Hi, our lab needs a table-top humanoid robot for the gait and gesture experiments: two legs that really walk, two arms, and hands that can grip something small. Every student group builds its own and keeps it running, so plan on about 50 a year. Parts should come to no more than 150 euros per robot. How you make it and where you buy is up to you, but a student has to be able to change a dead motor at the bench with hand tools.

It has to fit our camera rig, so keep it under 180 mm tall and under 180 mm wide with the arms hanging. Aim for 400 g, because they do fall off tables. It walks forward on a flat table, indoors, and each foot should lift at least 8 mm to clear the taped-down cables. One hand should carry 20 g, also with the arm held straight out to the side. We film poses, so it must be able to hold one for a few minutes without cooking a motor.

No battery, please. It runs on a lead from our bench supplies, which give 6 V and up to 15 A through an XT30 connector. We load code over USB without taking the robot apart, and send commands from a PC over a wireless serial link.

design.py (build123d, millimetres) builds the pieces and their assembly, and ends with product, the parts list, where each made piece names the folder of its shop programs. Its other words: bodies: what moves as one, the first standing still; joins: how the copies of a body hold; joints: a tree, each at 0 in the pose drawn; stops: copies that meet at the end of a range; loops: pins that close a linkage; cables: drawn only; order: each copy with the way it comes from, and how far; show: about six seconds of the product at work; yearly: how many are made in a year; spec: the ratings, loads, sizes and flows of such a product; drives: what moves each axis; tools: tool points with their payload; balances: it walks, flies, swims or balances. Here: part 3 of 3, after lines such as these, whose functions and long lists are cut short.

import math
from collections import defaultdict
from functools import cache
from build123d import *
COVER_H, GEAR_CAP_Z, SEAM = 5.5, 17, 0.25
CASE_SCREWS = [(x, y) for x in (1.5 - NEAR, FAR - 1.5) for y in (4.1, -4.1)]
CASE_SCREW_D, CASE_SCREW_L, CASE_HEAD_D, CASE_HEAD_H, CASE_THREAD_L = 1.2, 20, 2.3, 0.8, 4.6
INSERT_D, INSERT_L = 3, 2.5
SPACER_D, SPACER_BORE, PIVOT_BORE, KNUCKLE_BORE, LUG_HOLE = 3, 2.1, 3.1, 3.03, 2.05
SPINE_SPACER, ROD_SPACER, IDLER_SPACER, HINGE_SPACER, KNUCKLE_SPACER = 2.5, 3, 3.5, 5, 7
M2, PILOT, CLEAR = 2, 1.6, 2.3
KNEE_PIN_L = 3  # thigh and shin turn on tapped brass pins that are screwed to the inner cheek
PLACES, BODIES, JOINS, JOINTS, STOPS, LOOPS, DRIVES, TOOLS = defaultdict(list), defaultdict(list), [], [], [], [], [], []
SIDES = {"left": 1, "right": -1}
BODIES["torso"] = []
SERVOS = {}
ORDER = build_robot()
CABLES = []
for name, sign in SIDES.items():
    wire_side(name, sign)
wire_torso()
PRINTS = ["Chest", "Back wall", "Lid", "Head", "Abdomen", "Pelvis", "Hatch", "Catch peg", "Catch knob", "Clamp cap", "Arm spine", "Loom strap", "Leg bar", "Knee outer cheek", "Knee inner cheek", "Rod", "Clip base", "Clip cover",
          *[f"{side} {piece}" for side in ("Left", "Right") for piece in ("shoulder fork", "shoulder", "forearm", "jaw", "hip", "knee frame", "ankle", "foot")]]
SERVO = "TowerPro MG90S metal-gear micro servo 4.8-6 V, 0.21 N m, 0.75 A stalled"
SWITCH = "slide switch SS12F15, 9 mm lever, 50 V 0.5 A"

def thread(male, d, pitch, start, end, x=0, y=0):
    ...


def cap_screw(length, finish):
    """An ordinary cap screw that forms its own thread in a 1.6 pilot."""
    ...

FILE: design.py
def pose(seconds, **angles):
    move = {}
    for name, angle in angles.items():
        name = name.replace("_", " ")
        move |= {name: angle} if name in SERVOS else {f"{side} {name}": angle for side in SIDES}
    return {"move": move, "seconds": seconds}


LEAN, KNEE_LIFT, ARM_OUT, ARM_IN = 12, (45, 35), (65, 0, 0), (10, 10, 60)


def stride(stance, swing, landing, trailing):
    """One step, to these angles of thigh and shin. First the arm on the standing side goes out as a counterweight and the other is tucked in,
    so that the standing hip holds 49 N mm, or 68 with 20 g in the tucked claw, and the weight lies 11 mm or more inside the sole."""
    arm = lambda side, angles: dict(zip((f"{side} shoulder roll", f"{side} shoulder pitch", f"{side} elbow"), angles))
    leg = lambda side, angles: dict(zip((f"{side} thigh pitch", f"{side} shin pitch"), angles))
    return [pose(0.5, hip_roll=0, ankle_roll=0, claw=0, **arm(stance, ARM_OUT), **arm(swing, ARM_IN)),
            pose(0.4, **{f"{side} {joint} roll": angle for side, angle in ((swing, LEAN), (stance, -LEAN)) for joint in ("hip", "ankle")}),
            pose(0.4, **leg(swing, KNEE_LIFT), **leg(stance, (0, 0))),
            pose(0.4, **leg(swing, landing), **leg(stance, trailing))]


product = {
    "name": "Printed servo humanoid",
    "yearly": 50,
    "pieces": {
        **{name: {"folder": name.lower().replace(" ", "_"), "material": "PETG", "finish": "#1446c8 plastic"} for name in PRINTS},
        "Servo board": {"folder": "servo_board", "material": "FR4", "finish": "green plastic"},
        "Servo": {"bought": SERVO, "material": "PC", "finish": "#39352e plastic", "grams": 12.4,
                  "threads": [thread(False, CASE_SCREW_D, 0.25, GEAR_CAP_Z, GEAR_CAP_Z + CASE_THREAD_L, x, y) for x, y in CASE_SCREWS]},
        "Servo output": {"bought": SERVO, "material": "aluminium", "finish": "aluminium", "grams": 1},
        "Controller": {"bought": "Pro Micro ATmega32U4 module 3.3 V 8 MHz", "material": "FR4", "finish": "#1b2a55 plastic", "grams": 5},
        "Radio": {"bought": "Bluetooth serial module 3.6-6 V 40 mA", "material": "FR4", "finish": "#1d6a8a plastic", "grams": 3},
        "Servo header": {"bought": "pin header 3 x 8, 2.54 mm, 3 A", "material": "PBT", "finish": "black plastic", "grams": 1.6},
        "Servo plug": {"bought": "JR servo plug, 3-way, 3 A", "material": "PA6", "finish": "black plastic", "grams": 0.3},
        "Lid socket": {"bought": "JST PH socket, 2-way, 2 A", "material": "PA6", "finish": "white plastic", "grams": 0.1},
        "Lid plug": {"bought": "JST PH plug, 2-way, 2 A", "material": "PA6", "finish": "white plastic", "grams": 0.1},
        "Switch": {"bought": SWITCH, "material": "steel", "finish": "zinc steel", "grams": 1},
        "Switch lever": {"bought": SWITCH, "material": "acetal", "finish": "black plastic", "grams": 0.1},
        "Eye": {"bought": "LED 3", "finish": "#5cff3c plastic"},
        "Terminal block": {"bought": "screw terminal block, 2-way, 15 A", "material": "PA6", "finish": "white plastic", "grams": 5},
        **{name: {"bought": "cable tie 2.5 x 100", "material": "PA6", "finish": "black plastic", "grams": 0.1} for name in ("Loom tie", "Supply tie")},
        "Supply plug": {"bought": "XT30 supply plug 15 A, for a 6 V 15 A supply", "material": "PA6", "finish": "black plastic", "grams": 2},
        "Friction ring": {"bought": "ORING 5x1.5"},
        **{f"Spacer {length}": {"bought": f"round spacer for M2, {SPACER_D} x {SPACER_BORE} x {length}", "material": "brass", "finish": "brass"} for length in (SPINE_SPACER, ROD_SPACER, IDLER_SPACER, HINGE_SPACER, KNUCKLE_SPACER)},
        "Knee pin": {"bought": f"round standoff M2, {SPACER_D} x {KNEE_PIN_L}, tapped through", "material": "brass", "finish": "brass", "threads": [thread(False, M2, 0.4, 0, KNEE_PIN_L)]},
        "Knee pin screw": {"bought": "ISO4762 M2x4", "finish": "stainless steel"},
        "Idler insert": {"bought": f"INSERT M2x{INSERT_L}"},
        **{f"Idler screw M2x{length}": {"bought": f"ISO4762 M2x{length}", "finish": "stainless steel"} for length in (5, 6)},
        "Clamp screw": {"bought": "TAPPING 1.6x10", "finish": "stainless steel"},
        "Tab screw": {"bought": "TAPPING 2x8", "finish": "stainless steel"},
        "Case screw": {"bought": "cross-recess pan head screw M1.2x20", "material": "steel", "finish": "zinc steel", "threads": [thread(True, CASE_SCREW_D, 0.25, 0, -CASE_SCREW_L)]},  # four come in each servo
        **{f"Screw M2x{length}": cap_screw(length, "stainless steel") for length in (5, 6, 8, 10, 14)},
        **{f"Black screw M2x{length}": cap_screw(length, "blackened steel") for length in (6, 8, 14)},
    },
    "bodies": BODIES,
    "joins": JOINS,
    "joints": JOINTS,
    "stops": STOPS,
    "loops": LOOPS,
    "drives": DRIVES,
    "tools": TOOLS,
    "balances": True,
    "cables": CABLES,
    "order": ORDER,
    "show": [
        {"light": True, "seconds": 0.3},
        pose(0.8, shoulder_roll=65, elbow=45, claw=55, hip_roll=20, ankle_roll=20),
        *stride("right", "left", landing=(15, -12), trailing=(-10, 15)),
        *stride("left", "right", landing=(0, 0), trailing=(0, 0)),
        pose(0.5, hip_roll=0, ankle_roll=0, shoulder_roll=22, shoulder_pitch=20, elbow=30),
        pose(0.6, shoulder_pitch=50, elbow=55, claw=55),
        pose(0.3, claw=0),
        pose(0.8, shoulder_roll=0, shoulder_pitch=0, elbow=0),
    ],
    "spec": {"grams": 400, "size": [160, None, 164], "volts": 6},
}
